## Background
People who have lost the use of their limbs after a stroke, an injury or a nerve disease need regular movement they cannot produce themselves. Clinics and carers need a motorised pedal exerciser that turns the legs and arms of a patient seated on a separate chair.

## Goals
- Drive legs and arms in either direction, separately or together, at up to 65 rpm with balanced limbs.
- Serve users up to 100 kg: 15 kg of leg on each pedal and 4 kg of arm on each grip.
- Run 15-minute sessions with legs that differ by 8 kg. Also move one leg alone, slowly, for a few minutes.
- Hold a limp leg at foot and calf, with shoes and calves up to 110 mm wide. The leg supports must be removable.
- Let a carer, without tools, bring the hand crank at least 240 mm toward the user, and change its height by at least 90 mm when it is farthest from the user.

## Constraints
- A spasm or hard push of 500 N on a stopped pedal must not disable the drive.
- Floor length is 850 mm at most, width over everything 550 mm, height 1,300 mm and mass 21 kg.
- Supply is an earthed 230 V socket, 220 W. Earth resistance from the plug to exposed metal is 200 mΩ at most (IEC 60601-1).
- A stop key must stop both drives and keep them stopped when power returns.
- A drink spilled on top must not reach live parts.
- Volume is 3,000 a year. It is a middle-priced product, so cost matters, but less than safe handling of the patient.
- The maker is a light-metalwork and assembly shop. Moulds and dies must be shared wherever parts can repeat, and assembly is by hand with ordinary tools.

**Design reasoning**

## Limb weight turned into torque

1. **Cranks of 90 mm.** One leg alone, with its boot of roughly 1.2 kg, needs 16.2 × 9.81 × 0.090 = 14.3 N m at the top of its lift. A 102 mm crank would need 16.2 N m, more than the drive's peak of 16 N m. An 8 kg difference needs 7.1 N m, or 3.5 N m rms, because the motor lifts for half of each turn. One arm needs 3.5 N m. With the leg axle 217 mm up, the pedal's hanging strap clears the floor by 217 − 90 − 83.5 = 43.5 mm.

2. **Two drives instead of one with a chain.** A chain to the hands would have to cross a tilting joint and follow a changing length, and separate running would need clutches. Two identical gear units share every tool, at 6,000 a year. Motors at 24 V keep mains out of the moving column.

3. **One worm stage, 34:1.** A single belt stage from a 20 mm pulley would need a 680 mm wheel.
   - Rated: a 70 W motor gives 0.257 N m × 34 × 0.6 = 5.2 N m at 2,600 / 34 = 76 rpm.
   - Peak: 12 A × 1.35 N m/A = 16 N m for the legs. The hand drive is held to 8.8 N m, to spare the gas spring.

4. **Teeth that take a spasm.** The worm can lock at rest, so a 500 N push puts 45 N m on the wheel, or 45 / 0.0342 = 1,320 N on a tooth.
   - The worm is hardened C45 and the wheel PA6-GF30. Steel needs less thickness than nylon, so 0.75 mm of the pitch moves from thread to tooth, which is then 5.02 mm thick at its root.
   - With a 3.0 mm lever and 12.5 of the 18 mm face working, the root sees 6 × 1,320 × 3.0 / (12.5 × 5.02²) = 75 MPa. Damp PA6-GF30 breaks at 100 to 110 MPa.
   - A 6001 bearing takes the worm's thrust, so the motor takes none. A spasm's 1,320 N is over half its static rating of about 2,360 N, and the usual limit for pure thrust on so small a bearing is a quarter, so it needs a stronger bearing or its maker's figure for single shocks.

5. **Axle.** The foot pushes 162 mm from the centre plane.
   - At the Ø16.2 circlip groove, 500 × 136 / 417 = 163 MPa of bending in C45, or about 188 MPa together with the 45 N m of torque.
   - The nearer 6003 bearing carries 500 × 183 / 42 = 2,180 N from the foot and up to half of the wheel's 1,320 N, about 2,840 N in all. That is close to its static rating of about 3,250 N.

## A column that tilts and draws out

6. **Base.** A flat 110 × 20 mm spine joins two cross tubes 765 mm apart. At 665 mm the nearer grip would hang 135 mm ahead of the near tube at full tilt. A patient who leaned on it with 100 kg would tip with 981 × 0.135 = 132 N m, against roughly 40 N m from the machine's weight. With the near tube 100 mm further out, this falls to 981 × 0.035 = 34 N m. Spine, post, far tube and leg drive alone, 8.3 kg about 460 mm behind the near tube, hold against it with 37 N m, and the rest of the machine adds to that. The longer cross tube, 430 mm overall, goes at the user's end.

7. **Lockable gas spring for tilt.** The hand drive's peak is 98 N at a grip, up to 645 mm from the hinge: 63 N m. A friction hinge of 25 mm radius would need about 13 kN of clamping at a friction of 0.2. The spring stands 48 mm in front of the tubes' axes.
   - Its arm is shortest with the column raised, 45 mm, so it carries about 1,400 N. With the weight of head and arms this is an estimated 1,730 N, still to be tested.
   - At full tilt its arm is 105 mm. A patient's full weight on the nearer grip would then put 981 × 581 / 105 = 5,400 N on it.
   - Its 62 mm stroke sets both stops, 14° and 60° from upright.
   - Two identical PA6-GF30 knuckle halves form the hinge. Inner ribs carry load from the pivot hub to the walls.

8. **Pin-locked telescope.** A Ø50 tube slides in a Ø60 sleeve, with four holes at 35 mm pitch. A plain friction clamp could creep under resting arms. Here the pin carries the load, and its screwed-down body presses out the play.

## Holding a limp leg

9. **One upright behind each calf.** A 110 mm shoe in its pad and straps clears the crank hub's plug by 6.6 mm. An upright beside the leg would use up most of that. The boot bar is 35 × 4 mm S355: a 500 N push through an ankle 45 mm behind the spindle gives 22.5 N m, or 241 MPa, too much for S235.

10. **Straps tied to steel.** They pass behind screwed steel strips, so no pull goes through foam. The front clamp spacer lies between the pedal's flanges, so the boot cannot slide along it.

11. **Pedal and grip are one moulding**, 12,000 a year in PP, on oil-soaked bronze bushes.

12. **Tilt limit for joint running.** Near full tilt the grips sweep through the boots' path. Up to 35° the paths stay 49 mm apart, though in the lowest pin hole an empty grip's hanging strap can brush the foam and must be shortened. Beyond that a tilt sensor bars the leg drive, and the hand drive needs a second press to confirm that the boots are off.

## Mains below, 24 V above

13. **Supply.** A fanless open-frame supply sits in the lower housing. Both drives at rating take 7.8 A × 24 V = 187 W, which leaves 33 W of the 220 W for losses. A resistor absorbs braking energy.

14. **Earth.** The cord's earth core ends on a stud welded to the spine, and a jumper bonds the right drive bracket. Powder coat between saddles and cross tubes would leave the tubes without a sure bond, so both are masked where they meet, and the bolts press bare, greased steel together.

15. **Stop.** A latch with its own core disables both bridges and drops both motor relays, whatever the controllers do. A return of the mains sets it too.

16. **Cables** run through spine, post and knuckle, and coil inside the sliding tube to follow its stroke.

17. **Spills.** A cap on sealing tape covers the lower housing's top seam along the slope that faces the user. Behind it, the shells' tongue alone could let a drink seep through. A 1 mm butyl cord in the left shell's step is squeezed flat by the tongue's tip and seals the seam.

## Making

- **Tubes, spine, spacers:** S235, sawn, then drilled, milled or punched as needed. Frame parts are welded, then powder coated.
- **Saddles, lugs, head and right drive brackets, calf bands, sole strips:** S235, laser cut, and bent or rolled where needed. Boot bars, clamp strips and left drive bracket: S355, laser cut; bars and bracket are bent, the bracket in the cold-forming grade S355MC.
- **Calf strips:** stamped, which forms their dimples.
- **Gear cases and lids:** die-cast A380 with draft and cored lugs. Bearing seats are bored afterwards.
- **Worms, axles, pivot pin, knob boss:** turned. Wheels: turned and hobbed, which saves a gear mould.
- **Crank arms:** forged C45, one shape tapped right- or left-handed. Spindles: cold-headed 23MnB4.
- **Knuckles, acetal collar and guide, pedals, ABS shells, panel, console plate and keys:** injection moulded. Soft caps and plugs: moulded EPDM.
- **Gaskets, overlay, pads, pedal straps:** die cut. Leg straps: cut and sewn.
- **Bought:** motors, bearings, bushes, gas spring, pull pin, supply, resistor, switches, sensors, mains cord, butyl cord and fasteners. Circuit boards are machine placed.

## Assembly and service

1. Weld and coat the frame with the earth stud and the saddles' hollows masked, and the cross tubes with their seats masked. Grease the bare steel and bolt on the cross tubes.
2. Build both gear units on the bench. Bolt one between its brackets and onto the spine, then connect earth.
3. Fit knuckle, sleeve, sliding tube, pull pin and gas spring, then the upper unit.
4. Fit boards and route cables. Lay the butyl cord in the lower left shell and close the shells, each pair screwed from one side. Tape on the panel.
5. Fit cranks, spindles, pedals and boots.
6. Zero the tilt sensor, then test speed, stop, earth and insulation.

For service, a cycle crank puller removes the arms, and the taped panel peels off, so that the shells can open. The butyl cord is renewed before they close.

## Check against the brief

- **Speed:** met, 76 rpm at rated torque, either way through full bridges.
- **Legs and arms together:** met up to 35° of tilt and missed beyond it. There, only the carer's second press guards against a boot that was left on.
- **8 kg difference:** torque met, 3.5 of 5 N m rms. The 15 minutes aren't shown: heating in closed shells is to be tested.
- **One leg alone:** to be tested. Leg and boot, with the other boot off, need 14.3 of the 16 N m peak. About 7.2 N m rms is above the 5 N m rating, so it can run for some minutes only.
- **Shoes and calves:** met. In its pad and straps, the shoe clears the hub's plug by 6.6 mm. The calf band opens to 142 mm, and calf, pad and straps take 110 + 20 + 6 = 136 mm.
- **Removable supports:** met, two nuts each. An empty boot is top-heavy and falls back, so for one-leg use the other comes off.
- **Reach:** met, 274 mm in the shortest setting. **Height change:** met, 102 mm.
- **500 N push:** to be tested, once the worm's thrust bearing is settled. Tooth margin is small, the crank arm comes near yield beside its eye, and the left drive bracket, which in S235 would yield in small spots from about 385 N, is estimated to hold in S355 up to 385 × 355 / 235 = 580 N.
- **Size:** met, 841 mm long on the floor (at full tilt the head overhangs the near end), 470 mm wide, and 1,150 mm high with a grip strap swung up. **Mass:** met, 18.3 kg estimated.
- **Power:** not shown at rating. With 2.5 W for the boards, the supply must be (187 + 2.5) / 220 = 86% efficient, to be measured. Missed in short peaks, which can reach 15 A × 24 V = 360 W: the driver must cap them, unless the buyer accepts 220 W as a mean.
- **Earth:** about 40 mΩ expected to spine, post and cross tubes, to be tested. The limit is missed on the leg cranks, the boots and the column above the nylon hinge, which have no bond of their own; the column carries no mains.
- **Stop key:** to be tested. It isn't shown to hold one leg alone, which can sink at up to 15 rpm against the shorted motor; the leg drive needs a holding brake.
- **Spill:** to be tested, after the unsealed mains rocker at the foot of the slope is replaced by a sealed one.
- **Middle price:** not costed.
- **Shared tooling:** met by the common gear units, knuckles and pedals. **Hand assembly:** met with screws, snaps, circlips and bench-pressed bearings.

## To do next

The model below has none of these changes yet, and all five points hold up its release.

1. Run earth leads to the sleeve and head bracket, fit a sliding contact on each axle, and cover the boots' steel with insulation.
2. Work out a sensor that bars the hand drive beyond 35° while a boot is on, in place of the second press.
3. Test how hard a patient may lean on the grips at full tilt before the locked gas spring or the hinge gives, and strengthen them if need be.
4. Ask the buyer whether 35°, about 146 mm of reach in the shortest setting, is enough for joint running, and whether the patients' chairs clear the near tube, 393 mm on the user's side of the leg axle.
5. Settle the worm's thrust bearing, add a holding brake to the leg drive, fit a sealed mains rocker, and cap the power peaks unless the buyer accepts 220 W as a mean.

design.py (build123d, millimetres) builds the pieces and their assembly, and ends with product, the parts list, where each made piece names the folder of its shop programs. Its other words: bodies: what moves as one, the first standing still; joins: how the copies of a body hold; joints: a tree, each at 0 in the pose drawn; after: joints that move first; holds_by: the pair that keeps a setting, or hand, or load; stops: copies that meet at the end of a range; loops: pins that close a linkage; couples: gears, screws, belts and cables; cables: drawn only; order: each copy with the way it comes from, and how far; show: about six seconds of the product at work; comes_out: pulls right out; carries: the load of its use; yearly: how many are made in a year; spec: the ratings, loads, sizes and flows of such a product; drives: what moves each axis; tools: tool points with their payload. Part 1 of 4:

FILE: design.py
"""Motorised arm and leg rehabilitation cycle: two worm drives, a gas-spring column and two calf boots."""

import math
from functools import cache

from build123d import *


# Base
TUBE, PLATE = 60, 3  # frame tubes; brackets and lugs
WHEELBASE, NEAR_WIDTH, FAR_WIDTH = 765, 430, 350
NEAR_Y = -100  # so far out that a patient who leans on the grips at full tilt doesn't tip the machine
FAR_Y = NEAR_Y + WHEELBASE
STABILISER_WALL, FRAME_WALL = 1.5, 2
CAP_FLATS, CAP_LENGTH, CAP_SIDES, CAP_WALL, CAP_END = 76, 40, 12, 2, 4
AXIS_Z = CAP_FLATS / 2
BOLT_PITCH, BOLT_LEAN, BOLT_HOLE, CURVED_WASHER = 160, 38, 9, 3
SADDLE_LENGTH, SADDLE_FROM, SADDLE_TO, SADDLE_CORNER = 190, -28, 112, 8  # angles from upright, toward the spine
SPINE_WIDTH, SPINE_HEIGHT, SPINE_TOP, SPINE_CORNER = 110, 20, 52, 4
SPINE_END = 15  # from a stabiliser's axis, before coping
HARNESS_Y, HARNESS_HOLE, POST_HARNESS, BOLT_ACCESS = 362, 20, 13, 12
POST_SEAT, POST_THROUGH = TUBE + 0.1, 3  # the post passes both walls of the spine and is welded to each
VENT, VENTS = 10, [(x, y) for x in (-12, 12) for y in (145, 175, 205, 235)]  # under the power supply
STUD_AT, STUD, STUD_LENGTH, STUD_FLANGE, STUD_FLANGE_HEIGHT, STUD_NECK = (30, 388), 4, 16, 5.5, 1, 2  # ISO 13918 PT earth stud on the spine, inside the housing
M4_WASHER, M4_NUT, EARTH_RING, EARTH_WASHER = 0.8, 3.2, 0.8, 0.5  # heights of what the stud carries

# Column: lengths are measured from the hinge, along the tubes
HINGE_Y, HINGE_Z, POST_LEAN, TILT = 446, 440, 16, 32
KNUCKLE_BALL, KNUCKLE_FLANGE, TUBE_START, SPIGOT_END, KNUCKLE_WALL = 27.5, 28, 31, 72, 3.5
KNUCKLE_BOLT, KNUCKLE_SCREW = 57, 50
KNUCKLE_RIBS, LOCK_WASHER = 18, 1.4
KNUCKLE_HUB, RIB, RIB_DRAFT, RIB_FILLET = (21, 22.5), 2.8, 0.6, 1.5
FLOOR_FILLET, FLOOR_RIB_DEPTH, FLOOR_RIB_ASIDE = 1, 12, -5  # the rib under the ear's floor is staggered against the one on it
SPOKES, MAIN_SPOKE, SPOKE_FROM = (-30, 30, 90, 145), 3.8, 0.5  # ribs round the pivot's hub, in degrees from the ear's tip, and a thicker one down to its floor; all stop short of the face
LOW_SPOKE, LOW_SPOKE_FROM = -90, 9  # the harness crosses over this one
PIVOT, PIVOT_PLAY, PIVOT_SEAT, PIVOT_TAP, PIVOT_SHORT, M8_WASHER = 12, 0.1, 19, 14, 0.5, 1.6
DISC_SPRING = (16, 8.2, 0.9, 1.08)  # outside, inside, gauge, fitted height: 1.25 free, and 700 N as fitted
SLEEVE_END, COLLAR_D, COLLAR_FLANGE, COLLAR_DEPTH = 268, 68, 6, 50
SLIDER, SLIDER_START, SLIDER_END, GUIDE_LENGTH = 50, 146, 450, 10
PIN_AT, PIN, PIN_PITCH, PIN_LIFT, KNOB_TURN = 232, 8, 35, 8, 360
DRAW_IN, DRAW_OUT = 2 * PIN_PITCH, PIN_PITCH
OVERTRAVEL = 1.5  # past the end holes, so that the pin always finds them
STOP_AT, STOP_SLOT, NUB_AT, NUB_HOLE, PIN_BODY, PIN_THREAD = 196, 5.4, 6.5, 5, 16, 1.5
SLOT_FROM, SLOT_TO = 0.2 - DRAW_OUT - OVERTRAVEL, DRAW_IN + OVERTRAVEL + 0.8  # from the stop screw
BOSS_D, BOSS_FROM, BOSS_TO, KNOB_D, KNOB_FROM, KNOB_TO = 22, 28.2, 42, 38, 51, 80
LUG_REACH, LUG_GAP, LUG_EAR, LUG_LENGTH, UPPER_LUG, LOWER_LUG = 48, 21, 11, 42, 190, 143
SPRING_TUBE, SPRING_ROD, SPRING_HEAD, SPRING_BARE, SPRING_STROKE = 22, 10, 58, 44, 62
EYE_BUSH = 12
LEVER_PIVOT, LEVER_ASIDE, LEVER_LENGTH, LEVER_DROOP, LEVER_SWING = 20, 7, 90, 10, 10  # the paddle ends 6 short of the strap round a calf of 120
TILT_LIMIT = 35  # from upright: up to here the grips' path clears the boots' by 49 in every pin hole; beyond it the tilt sensor lets only one crank run

# Gear unit, the same for legs and hands: z along the axle, x along the worm
MODULE, TEETH, WORM_PITCH_D, CENTRES, WHEEL_FACE, BACKLASH = 2, 34, 17.6, 43, 18, 0.35
PRESSURE_ANGLE, TOOTH_GAIN = 25, 0.75  # the steel thread is thinner, and the nylon teeth thicker, by this much
LEAD_ANGLE = math.degrees(math.asin(MODULE / WORM_PITCH_D))
LEAD = math.pi * MODULE / math.cos(math.radians(LEAD_ANGLE))
WHEEL_PITCH_D = TEETH * LEAD / math.pi
WHEEL_HUB, WHEEL_NOSE, WHEEL_HALF, SENSOR_AT = 34, 22.6, 15.8, 28
MAGNET_AT, MAGNET_HOLE, MAGNET_DEPTH, MAGNET_PILOT = 25, 8.2, 5, 2.45
WORM_TIP, WORM_SHOULDER, WORM_THREAD, WORM_NECK, WORM_COLLAR, WORM_COLLAR_FROM, WORM_END = -28, -22, 14, 12, 15, 22, 41
THRUST_AT, THRUST_BORE, THRUST_D, THRUST_WIDTH, THRUST_GROOVE = 25, 12, 28, 8, (29.4, 1.3)  # the 6001 that takes the worm's thrust both ways
TAIL_D, TAIL_BORE, TAIL_WIDTH, TAIL_FLOAT = 19, 6, 6, 1  # the 626 at its tail is free to slide
TANG, TANG_DEPTH, EAR_TAP = 4, 5, 14
CLIPS = {8: (7.6, 0.8, 1.5, 3.2), 12: (11.5, 1, 1.8, 3.3), 17: (16.2, 1, 2.3, 3.8)}  # DIN 471 by shaft: groove, gauge, width, lug; a groove is 0.1 wider than its clip
AXLE, AXLE_MIDDLE, AXLE_EASED, AXLE_END, AXLE_TAP, KEY, KEY_LENGTH, KEY_SEAT = 17, 19, 16.9, 75, 19, 6, 28, 3.5
SQUARE, SQUARE_TAPER, SQUARE_FROM, FLATS_FROM = 12.7, 2, 60, 57  # cycle crank square: 12.7 at its tip, 2 degrees a side
BEARING_D, BEARING_WIDTH, END_PLAY, LEAD_IN = 35, 10, 0.3, 0.8
SEAT_PLAY, JOURNAL_GRIP, TAIL_GRIP = 0.012, 0.01, 0.008  # H7 seats, k5 journals
CASE_R, CASE_HALF, CASE_WALL, PILOT_D, PILOT_DEPTH, LIP_D, GASKET = 41.5, 16, 3, 76, 4, 28, 0.5
SEAT_END = CASE_HALF + BEARING_WIDTH
BOSS_END = SEAT_END + 2.5
EAR_AT, EAR_R, EAR_ANGLES, LUG_R, CASE_LUGS = 45, 4.5, (0, 160, 270), 7, ((-32, -38), (32, -38))
LUG_HOLE = 6.6  # for the M6 bolts through the gear case and its cheeks
MOTOR_FACE, MOTOR_D, MOTOR_LENGTH, MOTOR_SHAFT, MOTOR_BOLTS = 44, 52, 88, 8, 31
LEG_Y, LEG_Z, LEG_UNIT_TURN = 293, 217, -45
HAND_AT, HAND_OFFSET, HAND_UNIT_TURN = 520, -15, 6
BRACKET_FROM, BRACKET_TO, BRACKET_FOOT, FOOT_BOLT_X, FOOT_BOLTS = 254, 340, 44, 34, (266, 326)
EARTH_STUD, BOSS_PASS, EAR_RELIEF = (272, 100), 15, 22
RESISTOR_AT, RESISTOR_HOLES, RESISTOR_FOOT, RESISTOR_TAG, RESISTOR_AXIS = (280, 122), [(-9.15, -9.9), (9.15, 9.9)], 2.5, 24.5, 7  # 25 W aluminium housing, on the left bracket
HEAD_BASE, HEAD_HOLE_AT, HEAD_HOLE = (-12, 42), 22, 16

# Cranks and pedals: z across the machine
CRANK, CRANK_MID, CRANK_FACE, CRANK_HUB, CRANK_HUB_END, CRANK_EYE, CRANK_EYE_BACK = 90, 79, 84, 30, 86, 24, 73
CRANK_SEAT, EXTRACTOR, EXTRACTOR_PITCH, EXTRACTOR_DEPTH = 77.5, 22, 1, 7  # M22 x 1 for a cycle crank puller, under the plug
LEG_TURN, HAND_TURN, GRIP_TURNS, BOOT_TURNS = -61, 186, (6, 0), (0, 0)  # right, left
SPINDLE, SPINDLE_LENGTH, SPINDLE_COLLAR, SPINDLE_COLLAR_HEIGHT, SPINDLE_FLATS = 12, 99.5, 18, 5.2, 15
PEDAL_THREAD, PEDAL_PITCH, SPINDLE_THREAD = 12.7, 1.27, 11  # 1/2-20 pedal thread, left-handed on the left
SPINDLE_TAIL, SPINDLE_END, SPINDLE_PLAY, SPINDLE_FILLET = 8, 103, 0.05, 0.5
BUSH, BUSH_LENGTH, BUSH_CHAMFER, BUSH_GRIP, BUSH_WALL, CAP_SEAT = 16, 12, 0.4, 0.1, 1.5, 19  # ISO 2795 sintered bush, one at each end of a pedal
PEDAL_FROM, PEDAL_TO, PEDAL_WIDTH, PEDAL_HEIGHT, PEDAL_FLANGE, PEDAL_BOSS, PEDAL_CAP = 5.5, 97.5, 38, 25.4, 54, 24, 23.6
PEDAL_ROOM, PEDAL_END_DEPTH, PEDAL_FLANGE_THICK, PEG_AT, PEG = (32.5, 19.8, 5), 5, 3, 20, 5
TREAD, TREAD_GROOVES, TREAD_PITCH = (1.2, 68, 0.4), 7, 2.6  # width, length and depth of a groove
STRAP, STRAP_WIDTH, STRAP_END, STRAP_TAIL, STRAP_INNER_TAIL, STRAP_LEG, STRAP_HOLE_PITCH = 2.5, 40, 56, 16.5, 15, 35, 11

# Boots: y forward and z up from the pedal's spindle
BOOT_X = 162  # at the pedal's outer end, where a shoe 110 wide clears the crank's hub by 6
BAR, BAR_WIDTH, HEEL_Y, HEEL_R, BOOT_LEAN, BAR_UP, BAR_SOLE = 4, 35, -97, 22, 12, 289, 197
HEEL_Z = PEDAL_HEIGHT / 2 + BAR
BAR_SCREWS, BAND_AT, BAND_WIDTH, BAND_GAUGE = (56, 162, 268), 234, 20, 2
BAND_R, BAND_ANGLE, BAND_ARM = 50, 70, 20  # the arms open to 142, round a calf of 120 in its pad and strap
BAND_WELD, BAND_WELD_PITCH, SOLE_STRIP_FROM = 5, 18, 22
CALF_STRIP_END, DIMPLE, DIMPLE_HEIGHT = 12, 9, 1.2  # the dimples are lower than the tape, which the strip pinches
SPACER = 25  # lower than the pedal: the clamp strip, drawn flat, is bent down on the spacers and grips it
SPACER_Y, SPACER_LENGTH, SPACER_WALL, CLAMP_LENGTH, CLAMP_GAUGE, BAR_CORNER, BAND_CORNER = 33, 30, 1.5, 96, 2, 4, 3
LONG_SPACER = PEDAL_TO - PEDAL_FROM - 2 * PEDAL_FLANGE_THICK - 1  # the front spacer lies between the pedal's flanges, so the boot can't slide along it
LONG_SPACER_HOLE = BOOT_X - CRANK_FACE - (PEDAL_FROM + PEDAL_TO) / 2
PAD, PAD_WIDTH, CALF_BACK, FOOT_BACK, PAD_MITRE, CALF_LENGTH, FOOT_LENGTH, TOE_LEAN = 10, 104, 25, BAR_WIDTH, 39, 312, 270, 28
TAPE, TAPE_WIDTH, TAPE_CORNER, STITCH = 1.5, 50, 8, 12
INSTEP, ANKLE, CALF = 78, 98, 136  # from the bar to the front of each strap, drawn shut on the empty boot
ANKLE_STRAP, CALF_STRAP, FOOT_STRAPS = 106, 226, (118, 174)
STRAP_SCREW = 13  # behind the middle of a foot strap

# Shells: rows of (along, up, half width at the shoulder, reach of the rounded edge) round the seam
WALL, TONGUE = 2.5, 2
HOUSING_ROWS = [(85, 148, 40, 20), (90, 178, 40, 20), (106, 195, 42, 20), (140, 225, 44, 20), (190, 266, 45, 20), (246, 301, 46, 20), (294, 317, 46, 22), (335, 321, 46, 24),
                (375, 313, 45, 28), (401, 288, 45, 30), (411, 258, 47, 30), (434, 238, 49, 32), (454, 208, 50, 34), (457, 176, 50, 34), (441, 141, 50, 34), (414, 116, 50, 32),
                (405, 94, 50, 28), (405, 62, 50, 24), (385, 20, 50, 24), (320, -5, 50, 24), (200, -5, 50, 24), (135, 18, 49, 24), (112, 58, 48, 22), (116, 92, 46, 22), (109, 114, 44, 22), (93, 130, 41, 21)]
HOUSING_HUB = (LEG_Y, LEG_Z, 36, 56)  # the flat round the axle: centre, radius, half width
TOES = [(68, 40, 0), (68, 82, 6), (86, 82, 6), (93, 76, 8), (122, 76, 30), (160, 100, 8), (365, 100, 8), (400, 77, 30), (473, 77, 4), (473, 40, 0)]
TOE_HALF = 48
SCOOP, SCOOP_FROM, SCOOP_DEPTH = [(80, 133), (228, 130, 11), (203, 98, 22), (150, 94, 40), (100, 98)], 12, 1
HOUSING_SCREWS = [(80, 67), (127, 190), (266, 280), (352, 288), (426, 212), (398, 124), (460, 65)]
HOUSING_CLAMPS = [(222, 203), (312, 88)]  # these two also grip a drive bracket
PANEL_AT, PANEL_SLOPE, PANEL_LENGTH, PANEL_WIDTH, PANEL_CORNER, PANEL_PROUD = (103, 188), 33.5, 230, 68, 24, 1.6
PANEL_OVAL = (150, 38, 0.6)  # the raised field: length, width, height
PANEL_TABS, PANEL_TAB, PANEL_TAPE, LEDGE = (60, 170), (10, 5), 0.1, (1.6, 8)
SWITCH_AT, SWITCH_LEAN, SWITCH_CUT, SWITCH_WALL = (85, 163), 9.5, (28, 11), 3.5
CORD_AT, CORD_HOLE, RING_D, RING_SEAT, RING_DEPTH = (410, 98), 12, 60, 30, 8
SUPPLY_AT, SUPPLY_SIZE, SUPPLY_HOLES, SUPPLY_X, SUPPLY_PLUGS = (187, 96), (127, 76), (115.6, 64.8), 24, 57  # 3 x 5 inch open frame
DRIVER_AT, DRIVER_SIZE, DRIVER_HOLES, DRIVER_X, BOARD = (188, 166), (104, 58), (96, 50), 34, 1.6
DRIVER_PLUGS = {"supply": (40, 13), "leg motor": (10, 23.5), "hand motor": (-30, 23.5), "brake resistor": (44, -12.5), "leg sensor": (12, -24), "console": (-4, -24)}
INLET_PEGS = [(-6.2, 3.2), (6.2, 3.2)]  # of the supply's Mega-Fit header
HEAD_ROWS = [(-71, 78, 40, 13), (-59, 94, 39, 12), (-33, 101, 40, 10), (25, 108.5, 38, 9), (83, 116, 34, 9), (114, 113, 32, 11), (136, 86, 32, 13), (141, 45, 34, 13), (125, 0, 38, 13),
             (99, -39, 41, 13), (66, -71, 43, 13), (18, -91, 44, 13), (-34, -88, 44, 13), (-63, -55, 44, 13), (-76, -10, 44, 13), (-78, 36, 42, 14)]
HEAD_HUB = (0, 0, 30, 47)
TEARDROP, TEARDROP_PROUD = [(-62, 22, 45), (88, 90, 15), (52, -46, 45), (-22, -52, 35)], 0.8
HEAD_SCREWS = [(98, 101), (20, 70), (-57, 51), (-20, -72), (70, -36), (117, 13)]
HEAD_CLAMPS = [(-48, -38)]
NECK_D, NECK_END, NECK_BEAD, NECK_BEAD_LENGTH, AXLE_HOLE = 57, -104, 61, 12, 20

# Console: y up the slope from its lower end, z out of its face
CONSOLE_AT, CONSOLE_SLOPE, CONSOLE_LENGTH, CONSOLE_WIDTH, CONSOLE_SKIRT, OVERLAY = (-36, 100), 7.4, 124, 54, 5, 0.5
RED_KEYS, BLACK_KEYS, KEY_D = [(-13, 24), (-13, 52)], [(0, 31), (0, 45), (13, 24), (13, 38), (13, 52)], 10.5
LAMPS_AT, LAMP_PITCH, DISPLAY_AT, DISPLAY = 74, 8.5, 91, (22.5, 14)
CONSOLE_POSTS, CONSOLE_TABS, TAB_DEPTH, CONSOLE_BOARD_Z, CONSOLE_BOARD = [(0, 18), (-14, 38), (14, 64), (-17, 91)], (8, 113), 14, -10, (46, 14, 102)
CONSOLE_LEDGES, KEY_SKIRT = (30, 62, 94), 3.7
CONSOLE_PLUGS = {"harness": (-8, 74), "hand sensor": (12, 31)}


def polar(radius, angle):
    return radius * math.cos(math.radians(angle)), radius * math.sin(math.radians(angle))


def slope(angle):
    return math.tan(math.radians(angle))


def turned(point, angle, about=(0, 0)):
    c, s = polar(1, angle)
    return about[0] + point[0] * c - point[1] * s, about[1] + point[0] * s + point[1] * c


def outline(corners, plane=Plane.XY):
    """A polygon; a third number rounds that corner."""
    area = sum(a[0] * b[1] - b[0] * a[1] for a, b in zip(corners, [*corners[1:], corners[0]]))
    with BuildSketch(plane) as shape:
        Polygon(*[c[:2] for c in (corners if area > 0 else corners[::-1])], align=None)
        for c in corners:
            if len(c) > 2 and c[2]:
                fillet(shape.vertices().sort_by_distance((*c[:2], 0))[0], c[2])
    return shape.sketch.face()


def half_section(corners):
    """Corners as (radius, z), to be revolved about Z."""
    return outline(corners, Plane.XZ)


def oblong(width, height, radius, at):
    with BuildSketch() as shape:
        RectangleRounded(width, height, radius)
    return at * shape.sketch.face()


def taper(d_from, d_to, z_from, z_to, at=(0, 0)):
    return Solid.make_cone(d_from / 2, d_to / 2, abs(z_to - z_from), Plane((*at, z_from), x_dir=(1, 0, 0), z_dir=(0, 0, z_to - z_from)))


def drafted(d, z_from, z_to, angle, at=(0, 0)):
    """A round boss or core of diameter d at z_from that opens by angle toward z_to."""
    return taper(d, d + 2 * slope(angle) * abs(z_to - z_from), z_from, z_to, at)


def bore(d, start, end):
    return Solid.make_cylinder(d / 2, (Vector(end) - Vector(start)).length, Plane(start, z_dir=Vector(end) - Vector(start)))


UP, DOWN = (Align.CENTER, Align.CENTER, Align.MIN), (Align.CENTER, Align.CENTER, Align.MAX)
LOWER_EYE = turned((-LUG_REACH, -LOWER_LUG), POST_LEAN, (HINGE_Y, HINGE_Z))
UPPER_EYE = turned((-LUG_REACH, UPPER_LUG), TILT, (HINGE_Y, HINGE_Z))
SPRING_LENGTH = math.dist(LOWER_EYE, UPPER_EYE)
POST_LENGTH = (HINGE_Z - SPINE_TOP + SPINE_HEIGHT + POST_THROUGH) / math.cos(math.radians(POST_LEAN))
POST_Y = HINGE_Y + (HINGE_Z - SPINE_TOP) * slope(POST_LEAN)
POST_ENTRY = (HINGE_Z - SPINE_TOP + SPINE_HEIGHT / 2) / math.cos(math.radians(POST_LEAN)) - TUBE / 2 * slope(POST_LEAN)  # of the harness, halfway up the spine
PIN_HOLES = [PIN_AT + k * PIN_PITCH for k in (-1, 0, 1, 2)]


# ---------------------------------------------------------------- base

def stabiliser(width):
    with BuildPart() as tube:
        with BuildSketch(Plane.YZ):
            Circle(TUBE / 2)
            Circle(TUBE / 2 - STABILISER_WALL, mode=Mode.SUBTRACT)
        extrude(amount=width / 2 - CAP_END, both=True)
        with GridLocations(BOLT_PITCH, 0, 2, 1):
            Cylinder(BOLT_HOLE / 2, 2 * TUBE, mode=Mode.SUBTRACT)
            Box(BOLT_HOLE, BOLT_HOLE, TUBE, align=DOWN, mode=Mode.SUBTRACT)  # holds the square neck of a DIN 603 bolt
    return tube.part


def make_near_stabiliser():
    return stabiliser(NEAR_WIDTH)


def make_far_stabiliser():
    return stabiliser(FAR_WIDTH)


def make_end_cap():
    """A soft sleeve, stretched over the tube and ribbed to a twelve-sided rim. z = 0 at the mouth."""
    floor, lean = CAP_LENGTH - CAP_END, 0.6
    with BuildPart() as pockets:
        with BuildSketch():
            RegularPolygon(CAP_FLATS / 2 - CAP_WALL, CAP_SIDES, major_radius=False, rotation=180 / CAP_SIDES)
        extrude(amount=floor + 1, taper=lean)
        add(drafted(TUBE + 2 * CAP_WALL - 0.4, 0, CAP_LENGTH, lean), mode=Mode.SUBTRACT)
        with BuildSketch(Plane.YZ):
            Polygon((-0.55, 0), (0.55, 0), (0.95, CAP_LENGTH), (-0.95, CAP_LENGTH), align=None)
        rib = extrude(amount=CAP_FLATS, mode=Mode.PRIVATE)
        with PolarLocations(0, CAP_SIDES):
            add(rib, mode=Mode.SUBTRACT)
    with BuildPart() as cap:
        with BuildSketch():
            RegularPolygon(CAP_FLATS / 2, CAP_SIDES, major_radius=False, rotation=180 / CAP_SIDES)
        extrude(amount=CAP_LENGTH, taper=lean)
        chamfer(cap.faces().sort_by(Axis.Z)[-1].edges(), 0.8)
        add(pockets.part, mode=Mode.SUBTRACT)
        revolve(half_section([(0, 0), (TUBE / 2 + 0.6, 0), (TUBE / 2 - 0.25, 2), (TUBE / 2 - 0.55, floor), (0, floor)]), Axis.Z, mode=Mode.SUBTRACT)
        add(taper(54, 46, CAP_LENGTH, CAP_LENGTH - 1.2), mode=Mode.SUBTRACT)  # dished end
    return cap.part


def make_spine():
    with BuildPart() as spine:
        with BuildSketch(Plane.XZ.offset(-NEAR_Y - SPINE_END)):
            with Locations((0, SPINE_TOP - SPINE_HEIGHT / 2)):
                RectangleRounded(SPINE_WIDTH, SPINE_HEIGHT, SPINE_CORNER)
                RectangleRounded(SPINE_WIDTH - 2 * FRAME_WALL, SPINE_HEIGHT - 2 * FRAME_WALL, SPINE_CORNER - FRAME_WALL, mode=Mode.SUBTRACT)
        extrude(amount=2 * SPINE_END - WHEELBASE)
        for y in (NEAR_Y, FAR_Y):  # coped to the saddles
            add(bore(TUBE + 2 * PLATE, (-SPINE_WIDTH, y, AXIS_Z), (SPINE_WIDTH, y, AXIS_Z)), mode=Mode.SUBTRACT)
        with Locations(*[(x, y, SPINE_TOP) for x in (-FOOT_BOLT_X, FOOT_BOLT_X) for y in FOOT_BOLTS]):
            Hole(6.6 / 2)
            with Locations((0, 0, -SPINE_HEIGHT / 2)):  # the bolts' heads pass the lower wall
                Cylinder(BOLT_ACCESS / 2, SPINE_HEIGHT, align=DOWN, mode=Mode.SUBTRACT)
        with Locations((0, HARNESS_Y, SPINE_TOP)):  # the harness runs inside
            Hole(HARNESS_HOLE / 2, 2 * FRAME_WALL)
        with Locations(Pos(0, POST_Y, SPINE_TOP) * Rot(POST_LEAN, 0, 0)):
            Cylinder(POST_SEAT / 2, 4 * SPINE_HEIGHT, mode=Mode.SUBTRACT)
        with Locations(*[(*vent, SPINE_TOP) for vent in VENTS]):
            Hole(VENT / 2, 2 * FRAME_WALL)
    return spine.part


def make_saddle():
    """Rolled to the stabiliser; z runs along the bolts."""
    start, end, r = SADDLE_FROM - BOLT_LEAN, SADDLE_TO - BOLT_LEAN, TUBE / 2
    with BuildPart() as saddle:
        with BuildSketch(Plane.XZ.rotated((-start, 0, 0))):
            with Locations((0, r + PLATE / 2)):
                Rectangle(SADDLE_LENGTH, PLATE)
        revolve(axis=Axis((0, 0, 0), (-1, 0, 0)), revolution_arc=end - start)
        radial = [e for e in saddle.edges().filter_by(GeomType.LINE) if abs(e.length - PLATE) < 0.01]
        fillet(radial, SADDLE_CORNER)
        with GridLocations(BOLT_PITCH, 0, 2, 1):
            Cylinder(9 / 2, TUBE, align=UP, mode=Mode.SUBTRACT)
    return saddle.part


def column_tube(start, end, way):
    """A frame tube that takes a knuckle half, above (1) or below (-1) the hinge."""
    with BuildPart() as tube:
        with BuildSketch(Plane.XY.offset(way * start)):
            Circle(TUBE / 2)
            Circle(TUBE / 2 - FRAME_WALL, mode=Mode.SUBTRACT)
        extrude(amount=way * (end - start))
        add(bore(8.5, (-TUBE, 0, way * KNUCKLE_BOLT), (TUBE, 0, way * KNUCKLE_BOLT)), mode=Mode.SUBTRACT)
        add(bore(4.2, (0, -TUBE, way * KNUCKLE_SCREW), (0, TUBE, way * KNUCKLE_SCREW)), mode=Mode.SUBTRACT)
    return tube.part


def make_post():
    with BuildPart() as post:
        add(column_tube(TUBE_START, POST_LENGTH + TUBE, -1))
        split(bisect_by=Plane((0, 0, -POST_LENGTH), z_dir=(0, *polar(1, 90 - POST_LEAN))), keep=Keep.TOP)
        add(bore(POST_HARNESS, (0, 0, -POST_ENTRY), (0, -TUBE, -POST_ENTRY)), mode=Mode.SUBTRACT)
    return post.part


def lug_ear():
    """One ear of the lug, from the bend outward: x from the eye toward the tube."""
    root = LUG_REACH - TUBE / 2 - 2 * PLATE
    with BuildSketch() as ear:
        with BuildLine():
            rim = CenterArc((0, 0), LUG_EAR, 135, 90)
            Polyline(rim @ 1, (root - 3, -LUG_LENGTH / 2), (root, -LUG_LENGTH / 2), (root, LUG_LENGTH / 2), (root - 3, LUG_LENGTH / 2), rim @ 0)
        make_face()
        Circle(8.2 / 2, mode=Mode.SUBTRACT)
    return ear.sketch


def channel(gap, height, gauge, radius, plane):
    """Section of a U with its outside on y = 0 and its legs rising to height."""
    a, b = gap / 2, gap / 2 + gauge
    return outline([(-b, height), (-b, 0, radius + gauge), (b, 0, radius + gauge), (b, height), (a, height), (a, gauge, radius), (-a, gauge, radius), (-a, height)], plane)


def make_spring_lug():
    """z runs along the eye's bolt."""
    back = LUG_REACH - TUBE / 2
    with BuildPart() as lug:
        extrude(channel(LUG_GAP, 2 * PLATE + 1, PLATE, PLATE, Plane((back, 0, 0), x_dir=(0, 0, 1), z_dir=(0, -1, 0))), LUG_LENGTH / 2, both=True)
        for z in (LUG_GAP / 2, -LUG_GAP / 2 - PLATE):
            extrude(Pos(0, 0, z) * lug_ear(), PLATE, dir=(0, 0, 1))
        add(bore(5, (0, STOP_AT - UPPER_LUG, 0), (back, STOP_AT - UPPER_LUG, 0)), mode=Mode.SUBTRACT)  # M5 for the telescope's stop screw
    return lug.part


# ---------------------------------------------------------------- column

def knuckle_hub():
    """The pivot's hub, and the ribs that lead the gas spring's thrust from it to the ear's wall and floor."""
    def spoke(angle, thickness, start):
        root = oblong(thickness, TUBE, 0.6, Rot(angle, 0, 0) * Pos(KNUCKLE_BALL, 0, TUBE / 2) * Location(Plane.YZ))
        return Solid.extrude_taper(root, (start - KNUCKLE_BALL, 0, 0), RIB_DRAFT)

    with BuildPart() as hub:
        with Locations(Rot(0, 90, 0)):
            add(taper(*KNUCKLE_HUB, SPOKE_FROM, KNUCKLE_BALL))
        add([spoke(180, MAIN_SPOKE, SPOKE_FROM), *[spoke(angle, RIB, SPOKE_FROM) for angle in SPOKES]])
        fillet(hub.edges().filter_by(lambda edge: edge.is_interior), RIB_FILLET)
        add(spoke(LOW_SPOKE, RIB, LOW_SPOKE_FROM))
        with Locations(Rot(0, 90, 0)):
            add(drafted(KNUCKLE_HUB[0] - 1, -2, 2 * SPOKE_FROM, 3))  # the nose that bears on the other half
    return hub.part


def knuckle_rooms():
    """The hollows of the ear and of the spigot, which the harness passes."""
    ball, floor = KNUCKLE_BALL - KNUCKLE_WALL, KNUCKLE_WALL - TUBE_START
    with BuildPart() as ear:
        Sphere(ball)
        add(taper(2 * ball, 2 * ball + 2.2, 0, floor - 1))
        split(bisect_by=Plane((0, 0, floor + 0.1), z_dir=(-slope(1), 0, 1)), keep=Keep.TOP)
        fillet(ear.faces().sort_by(Axis.Z)[0].edges(), FLOOR_FILLET)
        split(bisect_by=Plane.YZ.offset(-1), keep=Keep.TOP)
        add(knuckle_hub(), mode=Mode.SUBTRACT)
    with BuildPart() as spigot:
        add(drafted(TUBE - 2 * FRAME_WALL - 2 * KNUCKLE_WALL - 1.5, -TUBE_START, -SPIGOT_END - 1, 0.75))
        ribs = [oblong(RIB, 16, 0.6, Pos(x, y, -TUBE_START)) for x in (-2.5, 2.5) for y in (-KNUCKLE_RIBS - 8, KNUCKLE_RIBS + 8)]  # each screw runs on between a pair
        extrude(ribs, KNUCKLE_SCREW + 4 - TUBE_START, dir=(0, 0, -1), taper=RIB_DRAFT, mode=Mode.SUBTRACT)
        extrude(oblong(TUBE, RIB, 0.6, Pos(0, FLOOR_RIB_ASIDE, -TUBE_START)), FLOOR_RIB_DEPTH, dir=(0, 0, -1), taper=RIB_DRAFT, mode=Mode.SUBTRACT)
        add(drafted(15, floor + 2, -TUBE_START - 1, 1, (10, 11)))
    return ear.part, spigot.part


def make_knuckle_half(drilled=True):
    """The pivot lies along x; two of these lap face to face."""
    spigot = TUBE / 2 - FRAME_WALL - 0.2
    with BuildPart() as half:
        Sphere(KNUCKLE_BALL)
        add(taper(2 * KNUCKLE_BALL, TUBE, 0, -KNUCKLE_FLANGE))
        split(bisect_by=Plane.YZ, keep=Keep.TOP)
        revolve(half_section([(0, -KNUCKLE_FLANGE), (TUBE / 2, -KNUCKLE_FLANGE), (TUBE / 2, -TUBE_START), (spigot, -TUBE_START), (spigot, -SPIGOT_END + 1), (spigot - 1, -SPIGOT_END), (0, -SPIGOT_END)]), Axis.Z)
        extrude(half_section([(0, 1 - KNUCKLE_FLANGE), (-TUBE, 1 - KNUCKLE_FLANGE), (-TUBE, -KNUCKLE_FLANGE - 1), (0, -KNUCKLE_FLANGE - 0.05)]), TUBE, both=True, mode=Mode.SUBTRACT)  # draft
        add(knuckle_rooms(), mode=Mode.SUBTRACT)
        with Locations(Rot(0, 90, 0)):
            add([drafted(17, PIVOT_SEAT, TUBE / 2, 2), taper(PIVOT - 0.4, PIVOT - 1.2, -1, PIVOT_SEAT + 1)], mode=Mode.SUBTRACT)
        add(bore(8.5, (-TUBE, 0, -KNUCKLE_BOLT), (TUBE, 0, -KNUCKLE_BOLT)), mode=Mode.SUBTRACT)
        if drilled:
            add([bore(PIVOT + PIVOT_PLAY, (-1, 0, 0), (TUBE, 0, 0)), bore(3.3, (0, -TUBE, -KNUCKLE_SCREW), (0, TUBE, -KNUCKLE_SCREW))], mode=Mode.SUBTRACT)
    return half.part


PIVOT_HALF = PIVOT_SEAT - PIVOT_SHORT / 2  # one end lies below its seat, so that the disc spring there draws the halves' faces together


def make_pivot_pin():
    with BuildPart() as pin:
        Cylinder(PIVOT / 2, 2 * PIVOT_HALF)
        chamfer(pin.edges().filter_by(GeomType.CIRCLE), 0.5)
        Hole(6.8 / 2)
        add([bore(8, (0, 0, way * PIVOT_HALF), (0, 0, way * (PIVOT_HALF - PIVOT_TAP))) for way in (1, -1)], mode=Mode.SUBTRACT)  # M8
    return pin.part


def make_sleeve():
    with BuildPart() as sleeve:
        add(column_tube(TUBE_START, SLEEVE_END, 1))
        add(bore(BOSS_D, (0, 0, PIN_AT), (0, TUBE, PIN_AT)), mode=Mode.SUBTRACT)
        add(bore(5, (0, 0, STOP_AT), (0, -TUBE, STOP_AT)), mode=Mode.SUBTRACT)  # M5, tapped with the lug
    return sleeve.part


def make_knob_boss():
    with BuildPart() as boss:
        Cylinder(BOSS_D / 2, BOSS_TO - BOSS_FROM, align=UP)
        chamfer(boss.edges().sort_by(Axis.Z)[-1], 0.5)
        Hole(PIN_BODY / 2)  # M16 x 1.5
    return boss.part


def make_collar():
    """z = 0 on the sleeve's end."""
    outer, inner = TUBE / 2 - FRAME_WALL - 0.2, SLIDER / 2 + 0.25
    with BuildPart() as collar:
        revolve(half_section([(inner + 0.5, -COLLAR_DEPTH), (outer - 0.9, -COLLAR_DEPTH), (outer - 0.45, -COLLAR_DEPTH + 1), (outer, 0), (TUBE / 2 + 0.3, 0), (TUBE / 2 + 0.4, 3 - COLLAR_FLANGE),
                              (COLLAR_D / 2, 3 - COLLAR_FLANGE), (COLLAR_D / 2 - 0.2, 3, 2.5), (inner + 0.6, 3), (inner, 2.4)]), Axis.Z)
        add(bore(PIN_BODY + 0.5, (0, 0, PIN_AT - SLEEVE_END), (0, TUBE, PIN_AT - SLEEVE_END)), mode=Mode.SUBTRACT)  # the pull pin's body keeps it in
    return collar.part


def make_sliding_tube():
    with BuildPart() as tube:
        with BuildSketch(Plane.XY.offset(SLIDER_START)):
            Circle(SLIDER / 2)
            Circle(SLIDER / 2 - FRAME_WALL, mode=Mode.SUBTRACT)
        extrude(amount=SLIDER_END - SLIDER_START)
        add([bore(PIN + 0.2, (0, 0, z), (0, SLIDER, z)) for z in PIN_HOLES], mode=Mode.SUBTRACT)
        add(bore(NUB_HOLE, (-SLIDER, 0, SLIDER_START + NUB_AT), (SLIDER, 0, SLIDER_START + NUB_AT)), mode=Mode.SUBTRACT)  # for the guide
        with BuildSketch(Plane.XZ):  # the stop screw runs here
            with Locations((0, STOP_AT + (SLOT_FROM + SLOT_TO) / 2)):
                SlotCenterToCenter(SLOT_TO - SLOT_FROM, STOP_SLOT, rotation=90)
        extrude(amount=SLIDER, mode=Mode.SUBTRACT)
    return tube.part


def windows(r_from, r_to, width, z_from, z_to):
    """Two openings, at +x and -x, through which the mould forms the catches of snap barbs."""
    with BuildPart() as pair:
        with BuildSketch(Plane.XY.offset(z_from)):
            Circle(r_to)
            Circle(r_from, mode=Mode.SUBTRACT)
            Rectangle(3 * r_to, width, mode=Mode.INTERSECT)
        extrude(amount=z_to - z_from)
    return pair.part


def guide_windows():
    return windows(SLIDER / 2 - 0.8, SLIDER / 2 + 0.1, 3, -4, NUB_AT - 1.9)


def make_tube_guide():
    """Snaps on the sliding tube's foot and runs in the sleeve."""
    outer, inner, catch = TUBE / 2 - FRAME_WALL - 0.2, SLIDER / 2 + 0.1, NUB_AT - 1.9
    with BuildPart() as nubs:
        revolve(half_section([(inner + 1, catch), (inner - 0.7, catch), (inner - 0.7, catch + 0.6), (inner + 0.2, catch + 4), (inner + 1, catch + 4)]), Axis.Z)
        Box(TUBE, 3, TUBE, mode=Mode.INTERSECT)
    with BuildPart() as guide:
        revolve(half_section([(19, -2.5), (outer - 0.8, -2.5), (outer - 0.2, -1.8), (outer, GUIDE_LENGTH), (inner + 0.6, GUIDE_LENGTH), (inner + 0.15, GUIDE_LENGTH - 1), (inner, catch), (inner, 0), (19.2, 0)]), Axis.Z)
        add(nubs.part)
        add(guide_windows(), mode=Mode.SUBTRACT)
    return guide.part


def pull_pin_body():
    """The knob turns it; screwed down, its nose presses the sliding tube into the collar. z = 0 on the boss."""
    nose, top = SLIDER / 2 - BOSS_TO, KNOB_FROM - BOSS_TO
    with BuildPart() as body:
        revolve(half_section([(0, nose), (PIN_BODY / 2 - 1, nose), (PIN_BODY / 2, nose + 1), (PIN_BODY / 2, top), (0, top)]), Axis.Z)
        with BuildSketch(Plane.XY.offset(top)):
            RegularPolygon(12 / 2, 6, major_radius=False)
        extrude(amount=PIN_LIFT + 4)
        Hole(PIN / 2 + 0.05)
    return body.part


def pull_pin_knob():
    low, high = KNOB_FROM - BOSS_TO, KNOB_TO - BOSS_TO
    with BuildPart() as knob:
        revolve(half_section([(0, low), (13, low), (14, low + 5), (KNOB_D / 2, low + 6, 1.5), (KNOB_D / 2, high - 1.5, 2), (0, high)]), Axis.Z)
        with PolarLocations(KNOB_D / 2 + 1.5, 12):  # finger flutes, which end at a ring
            Cylinder(3.5, high - 5, align=UP, mode=Mode.SUBTRACT)
        revolve(half_section([(11, high + 1), (11.4, high - 2), (12.6, high - 2), (13, high + 1)]), Axis.Z, mode=Mode.SUBTRACT)  # seam of the cap
        with BuildSketch(Plane.XY.offset(low)):  # slides on the body's hexagon
            RegularPolygon(12.3 / 2, 6, major_radius=False)
        extrude(amount=PIN_LIFT + 4.3, mode=Mode.SUBTRACT)
        revolve(half_section([(0, 19 - BOSS_TO), (PIN / 2 - 1, 19 - BOSS_TO), (PIN / 2, 20.5 - BOSS_TO), (PIN / 2, high - 5), (0, high - 5)]), Axis.Z)
    return knob.part


def gas_spring_tube():
    top = SPRING_LENGTH - SPRING_HEAD - SPRING_BARE
    with BuildPart() as tube:
        r = SPRING_TUBE / 2
        revolve(half_section([(0, 22), (r, 22, 2), (r, top - 16), (r - 0.7, top - 15), (r, top - 14), (r, top, 2), (0, top)]), Axis.Z)
        add(bore(EYE_BUSH + 6, (-10, 0, 0), (10, 0, 0)))
        Box(12, 12, 23, align=UP)
        add(bore(EYE_BUSH + 0.1, (-11, 0, 0), (11, 0, 0)), mode=Mode.SUBTRACT)
        add([bore(SPRING_TUBE - 3, (0, 0, top - 34 - SPRING_STROKE), (0, 0, top - 22)), bore(SPRING_ROD + 0.1, (0, 0, top - 23), (0, 0, top))], mode=Mode.SUBTRACT)
    return tube.part


def gas_spring_rod():
    """With its piston, lock nut and release head; z = 0 at the upper eye."""
    piston = -SPRING_HEAD - SPRING_STROKE - 22
    with BuildPart() as rod:
        with BuildSketch(Plane.XZ):  # an open frame
            with Locations((0, -14)):
                RectangleRounded(20, 50, 7)
                SlotOverall(40, 9, rotation=90, mode=Mode.SUBTRACT)
        extrude(amount=10, both=True)
        with BuildSketch(Plane.YZ):  # round about the eye
            with Locations((0, -24)):
                SlotOverall(70, 20.2, rotation=90)
        extrude(amount=11, both=True, mode=Mode.INTERSECT)
        add(bore(EYE_BUSH + 0.1, (-11, 0, 0), (11, 0, 0)), mode=Mode.SUBTRACT)
        with Locations((0, 0, -LEVER_PIVOT - 1)):
            Box(30, 8.6, 20, mode=Mode.SUBTRACT)
        add(bore(4.1, (LEVER_ASIDE, -11, -LEVER_PIVOT), (LEVER_ASIDE, 11, -LEVER_PIVOT)), mode=Mode.SUBTRACT)
        add([bore(SPRING_ROD, (0, 0, -38), (0, 0, piston)), bore(SPRING_TUBE - 3.2, (0, 0, piston), (0, 0, piston - 12))])
        with BuildSketch(Plane.XY.offset(-39)):
            RegularPolygon(7, 6, major_radius=False)
        extrude(amount=-6)
    return rod.part


def gas_spring_buffer():
    with BuildPart() as buffer:
        revolve(half_section([(SPRING_ROD / 2, 0), (10, 0, 2), (10, SPRING_HEAD - 47, 2), (SPRING_ROD / 2, SPRING_HEAD - 47)]), Axis.Z)
    return buffer.part


def gas_spring_lever():
    with BuildPart() as lever:
        add([bore(7, (0, 0, -3), (0, 0, LEVER_LENGTH - 12)), bore(4, (0, -10, 0), (0, 10, 0))])
    return lever.part


def gas_spring_grip():
    """A paddle that widens toward its end."""
    with BuildPart() as grip:
        loft([oblong(10, 10, 4.5, Pos(0, 0, -32)), oblong(10, 20, 3, Pos(0, 0, -3)), oblong(7, 16, 2.5, Pos())], ruled=True)
        add(bore(7, (0, 0, -32), (0, 0, -12)), mode=Mode.SUBTRACT)
    return grip.part


# ---------------------------------------------------------------- gear unit

EARS, GATE_LAND, LID_LAND = [polar(EAR_AT, angle) for angle in EAR_ANGLES], 30, 9
TUNNEL, BARREL, THRUST_END, TAIL_FLOOR = 12, 15, THRUST_AT + THRUST_WIDTH, WORM_TIP - TAIL_FLOAT


def eared(radius, places, ear):
    """A disc with round-ended ears."""
    with BuildSketch() as shape:
        Circle(radius)
        for x, y in places:
            with Locations(Location((x / 2, y / 2, 0), math.degrees(math.atan2(y, x)))):
                SlotCenterToCenter(math.hypot(x, y), 2 * ear)
    return shape.sketch


def along_worm(shape):
    return Pos(0, CENTRES, 0) * Rot(0, 90, 0) * shape

def case_rooms():
    """What the core and the slide form: the wheel's chamber and the worm's tunnel, with a lead-in at each seat."""
    floor, axle, thrust, tail, mouth = CASE_WALL - CASE_HALF, BEARING_D / 2, THRUST_D / 2, TAIL_D / 2, WORM_SHOULDER + 2
    with BuildPart() as chamber:
        revolve(half_section([(0, CASE_HALF + 2), (PILOT_D / 2 - 0.5, CASE_HALF + 2), (PILOT_D / 2 - 0.8, 0), (PILOT_D / 2 - 1.2, floor, 1), (axle + LEAD_IN, floor), (axle - 0.5, floor - LEAD_IN - 0.5), (axle - 1, 0.5 - SEAT_END),
                              (LIP_D / 2, 0.5 - SEAT_END), (LIP_D / 2 - 0.2, -BOSS_END - 1), (0, -BOSS_END - 1)]), Axis.Z)
    with BuildPart() as tunnel:
        revolve(half_section([(0, MOTOR_FACE + 1), (thrust + LEAD_IN + 1, MOTOR_FACE + 1), (thrust - 0.4, MOTOR_FACE - LEAD_IN - 0.4), (thrust - 0.8, THRUST_AT + 0.5), (TUNNEL + 0.3, THRUST_AT + 0.5), (TUNNEL - 0.6, mouth),
                              (tail + LEAD_IN, mouth), (tail - 0.5, mouth - LEAD_IN - 0.5), (tail - 0.8, TAIL_FLOOR + 0.5), (7, TAIL_FLOOR + 0.5), (6.9, TAIL_FLOOR - 2), (0, TAIL_FLOOR - 2)]), Axis.Z)
    return chamber.part, along_worm(tunnel.part)


def core_slot(at, length, width, z):
    """A slot that reaches from the given point toward the axle."""
    with BuildSketch() as slot:
        with Locations((math.hypot(*at) - length / 2, 0)):
            SlotCenterToCenter(length, width)
    return Pos(0, 0, z) * Rot(0, 0, math.degrees(math.atan2(at[1], at[0]))) * slot.sketch.face()


def case_casting(stock=0.0):
    """stock: metal left on the rim and the motor face for machining."""
    neck = THRUST_D / 2 + CASE_WALL + 0.5
    with BuildPart() as tube:
        revolve(half_section([(0, MOTOR_FACE - 2), (neck, MOTOR_FACE - 2), (neck, THRUST_AT - 1), (BARREL, THRUST_AT - 4), (BARREL, WORM_SHOULDER - 2), (BARREL - 3.5, WORM_TIP - 5, 3), (0, WORM_TIP - 6.5)]), Axis.Z)
    with BuildPart() as case:
        with BuildSketch() as plan:
            add(eared(CASE_R + 0.3, EARS, EAR_R + 0.3))
            add(eared(CASE_R - 5, CASE_LUGS, LUG_R + 0.3))
        extrude(plan.sketch, CASE_HALF + stock, taper=1.2)
        extrude(plan.sketch, -CASE_HALF, taper=1.2)
        add(taper(BEARING_D + 8, BEARING_D + 7, -CASE_HALF, -BOSS_END))
        add(along_worm(tube.part))
        for way in (1, -1):  # the motor's flange
            loft([outline([(MOTOR_FACE - thick, CENTRES - half), (MOTOR_FACE + stock, CENTRES - half), (MOTOR_FACE + stock, CENTRES + half), (MOTOR_FACE - thick, CENTRES + half)], Plane.XY.offset(way * z))
                  for z, thick, half in ((0, 7, neck + 0.5), (MOTOR_BOLTS + 6, 6, 6))])
        for way in (1, -1):  # the land that takes the gate
            extrude(oblong(GATE_LAND, 5, 0.5, Pos(0, CENTRES + neck - 2)), way * 1.5, taper=3)
        add(case_rooms(), mode=Mode.SUBTRACT)
        for z in (CASE_HALF + 1, -CASE_HALF - 1):  # the lugs are cored for the drill, and their necks by a slot too narrow for the bolt
            add([taper(LUG_HOLE - 0.5, LUG_HOLE - 1.5, z, 0, lug) for lug in CASE_LUGS], mode=Mode.SUBTRACT)
            extrude([core_slot(lug, 7, 3.6, z) for lug in CASE_LUGS], CASE_HALF + 1, dir=(0, 0, -z), taper=1.3, mode=Mode.SUBTRACT)
        extrude([core_slot(ear, 3, 5.6, -CASE_HALF - 1) for ear in EARS], CASE_HALF + 5, dir=(0, 0, 1), taper=2, mode=Mode.SUBTRACT)
        add([taper(3.1, 2.5, CASE_HALF + 1, CASE_HALF - 9, ear) for ear in EARS], mode=Mode.SUBTRACT)
    return case.part


def make_gear_case():
    with BuildPart() as case:
        add(case_casting())
        add([bore(PILOT_D, (0, 0, CASE_HALF), (0, 0, CASE_HALF - PILOT_DEPTH)), bore(BEARING_D + SEAT_PLAY, (0, 0, 0), (0, 0, -SEAT_END))], mode=Mode.SUBTRACT)  # lid's pilot, 6003 seat
        for d, start, end in ((THRUST_D + SEAT_PLAY, THRUST_AT, MOTOR_FACE), (THRUST_GROOVE[0], THRUST_END, THRUST_END + THRUST_GROOVE[1]), (TAIL_D + SEAT_PLAY, TAIL_FLOOR, 0)):  # 6001 seat and motor's pilot, DIN 472 groove, 626 seat
            add(bore(d, (start, CENTRES, 0), (end, CENTRES, 0)), mode=Mode.SUBTRACT)
        with Locations(*[(x, y, CASE_HALF) for x, y in EARS]):
            Hole(4 / 2, EAR_TAP)  # M4
        with Locations(*CASE_LUGS):
            Hole(LUG_HOLE / 2)
        add([bore(4, (MOTOR_FACE, CENTRES, z), (MOTOR_FACE - 8, CENTRES, z)) for z in (-MOTOR_BOLTS, MOTOR_BOLTS)], mode=Mode.SUBTRACT)  # M4
    return case.part


LID_Z = CASE_HALF + GASKET
LID_SEAT, SENSOR_SEAT = SEAT_END + END_PLAY - LID_Z, 7


def lid_casting(stock=0.0):
    """z = 0 on the gasket."""
    seat, end, ring = LID_SEAT, BOSS_END - LID_Z, PILOT_D / 2 - 0.03
    with BuildSketch() as plan:
        add(eared(CASE_R, EARS, EAR_R))
        Rectangle(LID_LAND, CASE_R, align=(Align.CENTER, Align.MIN))  # takes the gate
    with BuildPart() as lid:
        extrude(plan.sketch, CASE_WALL, taper=2)
        add([taper(BEARING_D + 8, BEARING_D + 7, 0, end), taper(18, 17, 0, SENSOR_SEAT, (0, SENSOR_AT))])
        if stock:
            with BuildSketch():
                add(plan.sketch)
                Circle(ring - 1, mode=Mode.SUBTRACT)
            extrude(amount=-stock)
        revolve(half_section([(ring - 3, 0), (ring + 1.3 * stock, 0), (ring + 0.8 * stock, 1 + 0.8 * stock - PILOT_DEPTH), (ring - 0.5, 0.5 - PILOT_DEPTH), (ring - 2.7, 0.5 - PILOT_DEPTH)]), Axis.Z)
        revolve(half_section([(0, 0), (BEARING_D / 2 + LEAD_IN, 0), (BEARING_D / 2 - 0.5, LEAD_IN + 0.5), (BEARING_D / 2 - 1, seat - 0.5), (LIP_D / 2, seat - 0.5), (LIP_D / 2 - 0.2, end), (0, end)]), Axis.Z, mode=Mode.SUBTRACT)
    return lid.part


def make_gear_lid():
    with BuildPart() as lid:
        add(lid_casting())
        Cylinder((BEARING_D + SEAT_PLAY) / 2, LID_SEAT, align=UP, mode=Mode.SUBTRACT)  # 6003 seat
        with Locations(*EARS):
            Hole(4.5 / 2)
        with Locations((0, SENSOR_AT)):
            Hole(8 / 2)  # M8 x 1
    return lid.part


def make_gasket():
    with BuildPart() as gasket:
        with BuildSketch():
            add(eared(CASE_R, EARS, EAR_R + 0.8))
            Circle(PILOT_D / 2 + 0.2, mode=Mode.SUBTRACT)
            with Locations(*EARS):
                Circle(4.5 / 2, mode=Mode.SUBTRACT)
        extrude(amount=GASKET)
    return gasket.part


def wheel_teeth(z):
    """The involute outline at height z, turned by the helix."""
    pitch, pressure = WHEEL_PITCH_D / 2, math.atan(slope(PRESSURE_ANGLE) / math.cos(math.radians(LEAD_ANGLE)))
    base, root, tip = pitch * math.cos(pressure), pitch - 1.25 * MODULE, pitch + MODULE
    involute = lambda r: math.tan(a := math.acos(base / max(r, base))) - a
    half = lambda r: math.degrees((LEAD / 2 + TOOTH_GAIN - BACKLASH) / (2 * pitch) + involute(pitch) - involute(r))
    with BuildSketch(Plane.XY.offset(z)) as teeth:
        with BuildLine():
            for k in range(TEETH):
                at = k * 360 / TEETH + math.degrees(z * slope(LEAD_ANGLE) / pitch)
                rise, fall = ([polar(r, at + way * half(r)) for r in (root, pitch, tip)[::-way]] for way in (-1, 1))
                ThreePointArc(*rise)
                Line(rise[-1], fall[0])
                ThreePointArc(*fall)
                Line(fall[-1], polar(root, at + 360 / TEETH - half(root)))
        make_face()
    return teeth.sketch


KEYWAYS = (AXLE_MIDDLE + 2 * (KEY - KEY_SEAT + 0.3), KEY + 0.02)


def make_worm_wheel():
    with BuildPart() as wheel:
        loft([wheel_teeth(-WHEEL_FACE / 2), wheel_teeth(WHEEL_FACE / 2)], ruled=True)
        Cylinder(WHEEL_HUB / 2, 2 * WHEEL_HALF - 2)
        Cylinder(WHEEL_NOSE / 2, 2 * WHEEL_HALF)  # floats between the inner rings, with room to grow warm
        Hole(AXLE_MIDDLE / 2 + 0.025)
        Box(*KEYWAYS, 2 * CASE_HALF, mode=Mode.SUBTRACT)  # two DIN 6885 keyways
        with Locations((0, MAGNET_AT, WHEEL_FACE / 2)):
            CounterBoreHole(MAGNET_PILOT / 2, MAGNET_HOLE / 2, MAGNET_DEPTH)
    return wheel.part


TAIL_JOURNAL, THRUST_JOURNAL = (TAIL_BORE + TAIL_GRIP) / 2, (THRUST_BORE + JOURNAL_GRIP) / 2
WORM_TAIL = [(TAIL_JOURNAL - 0.5, WORM_TIP), (TAIL_JOURNAL, WORM_TIP + 0.5), (TAIL_JOURNAL, WORM_SHOULDER), (4.8, WORM_SHOULDER), (4.8, WORM_SHOULDER + 1), (WORM_NECK / 2, WORM_SHOULDER + 2), (WORM_NECK / 2, -WORM_THREAD),
             (WORM_PITCH_D / 2 + MODULE, -WORM_THREAD)]
WORM_NOSE = [(WORM_COLLAR / 2, THRUST_AT), (THRUST_JOURNAL, THRUST_AT), (THRUST_JOURNAL, WORM_END - 0.5), (THRUST_JOURNAL - 0.5, WORM_END)]
WORM_PROFILE = [*WORM_TAIL, (WORM_PITCH_D / 2 + MODULE, WORM_THREAD), (WORM_NECK / 2, WORM_THREAD), (WORM_NECK / 2, WORM_COLLAR_FROM), (WORM_COLLAR / 2, WORM_COLLAR_FROM), *WORM_NOSE]
WORM_ROOT = WORM_PITCH_D / 2 - 1.25 * MODULE
WORM_GROOVE = LEAD / 2 + TOOTH_GAIN - 2 * 1.25 * MODULE * slope(PRESSURE_ANGLE)  # width at the root


def clip_groove(shaft, z, way=1):
    """For a DIN 471 circlip that holds what ends at z."""
    groove, gauge = CLIPS[shaft][:2]
    with BuildPart() as room:
        with BuildSketch(Plane.XY.offset(z)):
            Circle(shaft)
            Circle(groove / 2, mode=Mode.SUBTRACT)
        extrude(amount=way * (gauge + 0.1))
    return room.part


def make_worm():
    top, turns = WORM_PITCH_D / 2 + MODULE + 0.3, 3
    mouth = WORM_GROOVE / 2 + (top - WORM_ROOT) * slope(PRESSURE_ANGLE)
    with BuildPart() as groove:
        with BuildLine():
            path = Helix(LEAD, LEAD, WORM_PITCH_D / 2)
        sweep(half_section([(WORM_ROOT, -WORM_GROOVE / 2), (top, -mouth), (top, mouth), (WORM_ROOT, WORM_GROOVE / 2)]), path, is_frenet=True)
    with BuildPart() as worm:
        revolve(half_section([(0, WORM_TIP), *WORM_PROFILE, (0, WORM_END)]), Axis.Z)
        for k in range(-turns, turns):
            add(Pos(0, 0, k * LEAD) * groove.part, mode=Mode.SUBTRACT)
        add(clip_groove(THRUST_BORE, THRUST_END), mode=Mode.SUBTRACT)
        with Locations((0, 0, WORM_END)):  # the motor's tang slides in this slot, and takes no thrust
            Box(WORM_COLLAR, TANG + 0.1, TANG_DEPTH, align=DOWN, mode=Mode.SUBTRACT)
    return worm.part


def square_at(z):
    """Across the flats of the crank square."""
    return SQUARE + 2 * (AXLE_END - z) * slope(SQUARE_TAPER)


def crank_square(z_from, z_to):
    with BuildPart() as square:
        with BuildSketch(Plane.XY.offset(z_from)):
            Rectangle(square_at(z_from), square_at(z_from))
        extrude(amount=z_to - z_from, taper=SQUARE_TAPER)
    return square.part


JOURNAL, JOURNAL_END = AXLE + JOURNAL_GRIP, SEAT_END + 3
AXLE_PROFILE = [(AXLE_EASED / 2 - 0.8, AXLE_END), (AXLE_EASED / 2, AXLE_END - 0.8), (AXLE_EASED / 2, JOURNAL_END + 1), (JOURNAL / 2, JOURNAL_END), (JOURNAL / 2, CASE_HALF), (AXLE_MIDDLE / 2 - 0.4, CASE_HALF), (AXLE_MIDDLE / 2, CASE_HALF - 0.4)]


def make_axle():
    """Each bearing slips over an eased end, is pressed up to its shoulder and is held there by a circlip."""
    with BuildPart() as axle:
        revolve(half_section([(0, AXLE_END), *AXLE_PROFILE, (AXLE_MIDDLE / 2, 0), (0, 0)]), Axis.Z)
        add(bore(2 * AXLE, (0, 0, FLATS_FROM), (0, 0, AXLE_END)) - crank_square(FLATS_FROM, AXLE_END), mode=Mode.SUBTRACT)
        add([clip_groove(AXLE, SEAT_END), bore(8, (0, 0, AXLE_END), (0, 0, AXLE_END - AXLE_TAP))], mode=Mode.SUBTRACT)  # M8
        mirror(about=Plane.XY)
        for way in (1, -1):
            with BuildSketch(Plane.YZ.offset(way * (AXLE_MIDDLE / 2 - KEY_SEAT))):  # DIN 6885 key seat
                SlotOverall(KEY_LENGTH, KEY, rotation=90)
            extrude(amount=way * KEY, mode=Mode.SUBTRACT)
    return axle.part


def motor_can():
    """z = 0 on the flange's face; the shaft points to -z."""
    with BuildPart() as can:
        revolve(half_section([(0, -2.5), (THRUST_D / 2 - 0.5, -2.5), (THRUST_D / 2 - 0.02, -2), (THRUST_D / 2 - 0.02, 0), (MOTOR_D / 2, 0), (MOTOR_D / 2, MOTOR_LENGTH - 4, 2), (10, MOTOR_LENGTH - 4), (9, MOTOR_LENGTH), (0, MOTOR_LENGTH)]), Axis.Z)
        with BuildSketch():
            SlotCenterToCenter(2 * MOTOR_BOLTS, 12)
            with GridLocations(2 * MOTOR_BOLTS, 0, 2, 1):
                Circle(4.5 / 2, mode=Mode.SUBTRACT)
        extrude(amount=3)
        with Locations((-16, -8, MOTOR_LENGTH - 4), (16, -8, MOTOR_LENGTH - 4)):  # brush terminals
            Box(0.8, 4.8, 4, align=UP)
        add([bore(MOTOR_SHAFT + 0.1, (0, 0, -3), (0, 0, MOTOR_LENGTH - 3)), bore(37, (0, 0, 9), (0, 0, MOTOR_LENGTH - 14))], mode=Mode.SUBTRACT)
    return can.part


def motor_rotor():
    tip = WORM_END - TANG_DEPTH + 0.6 - MOTOR_FACE
    with BuildPart() as rotor:
        add([bore(MOTOR_SHAFT, (0, 0, tip), (0, 0, MOTOR_LENGTH - 4)), bore(36, (0, 0, 9.2), (0, 0, MOTOR_LENGTH - 14.2))])
        with Locations(*[(0, way * (TANG + MOTOR_SHAFT) / 2, tip) for way in (1, -1)]):
            Box(MOTOR_SHAFT, MOTOR_SHAFT, TANG_DEPTH, align=UP, mode=Mode.SUBTRACT)
    return rotor.part
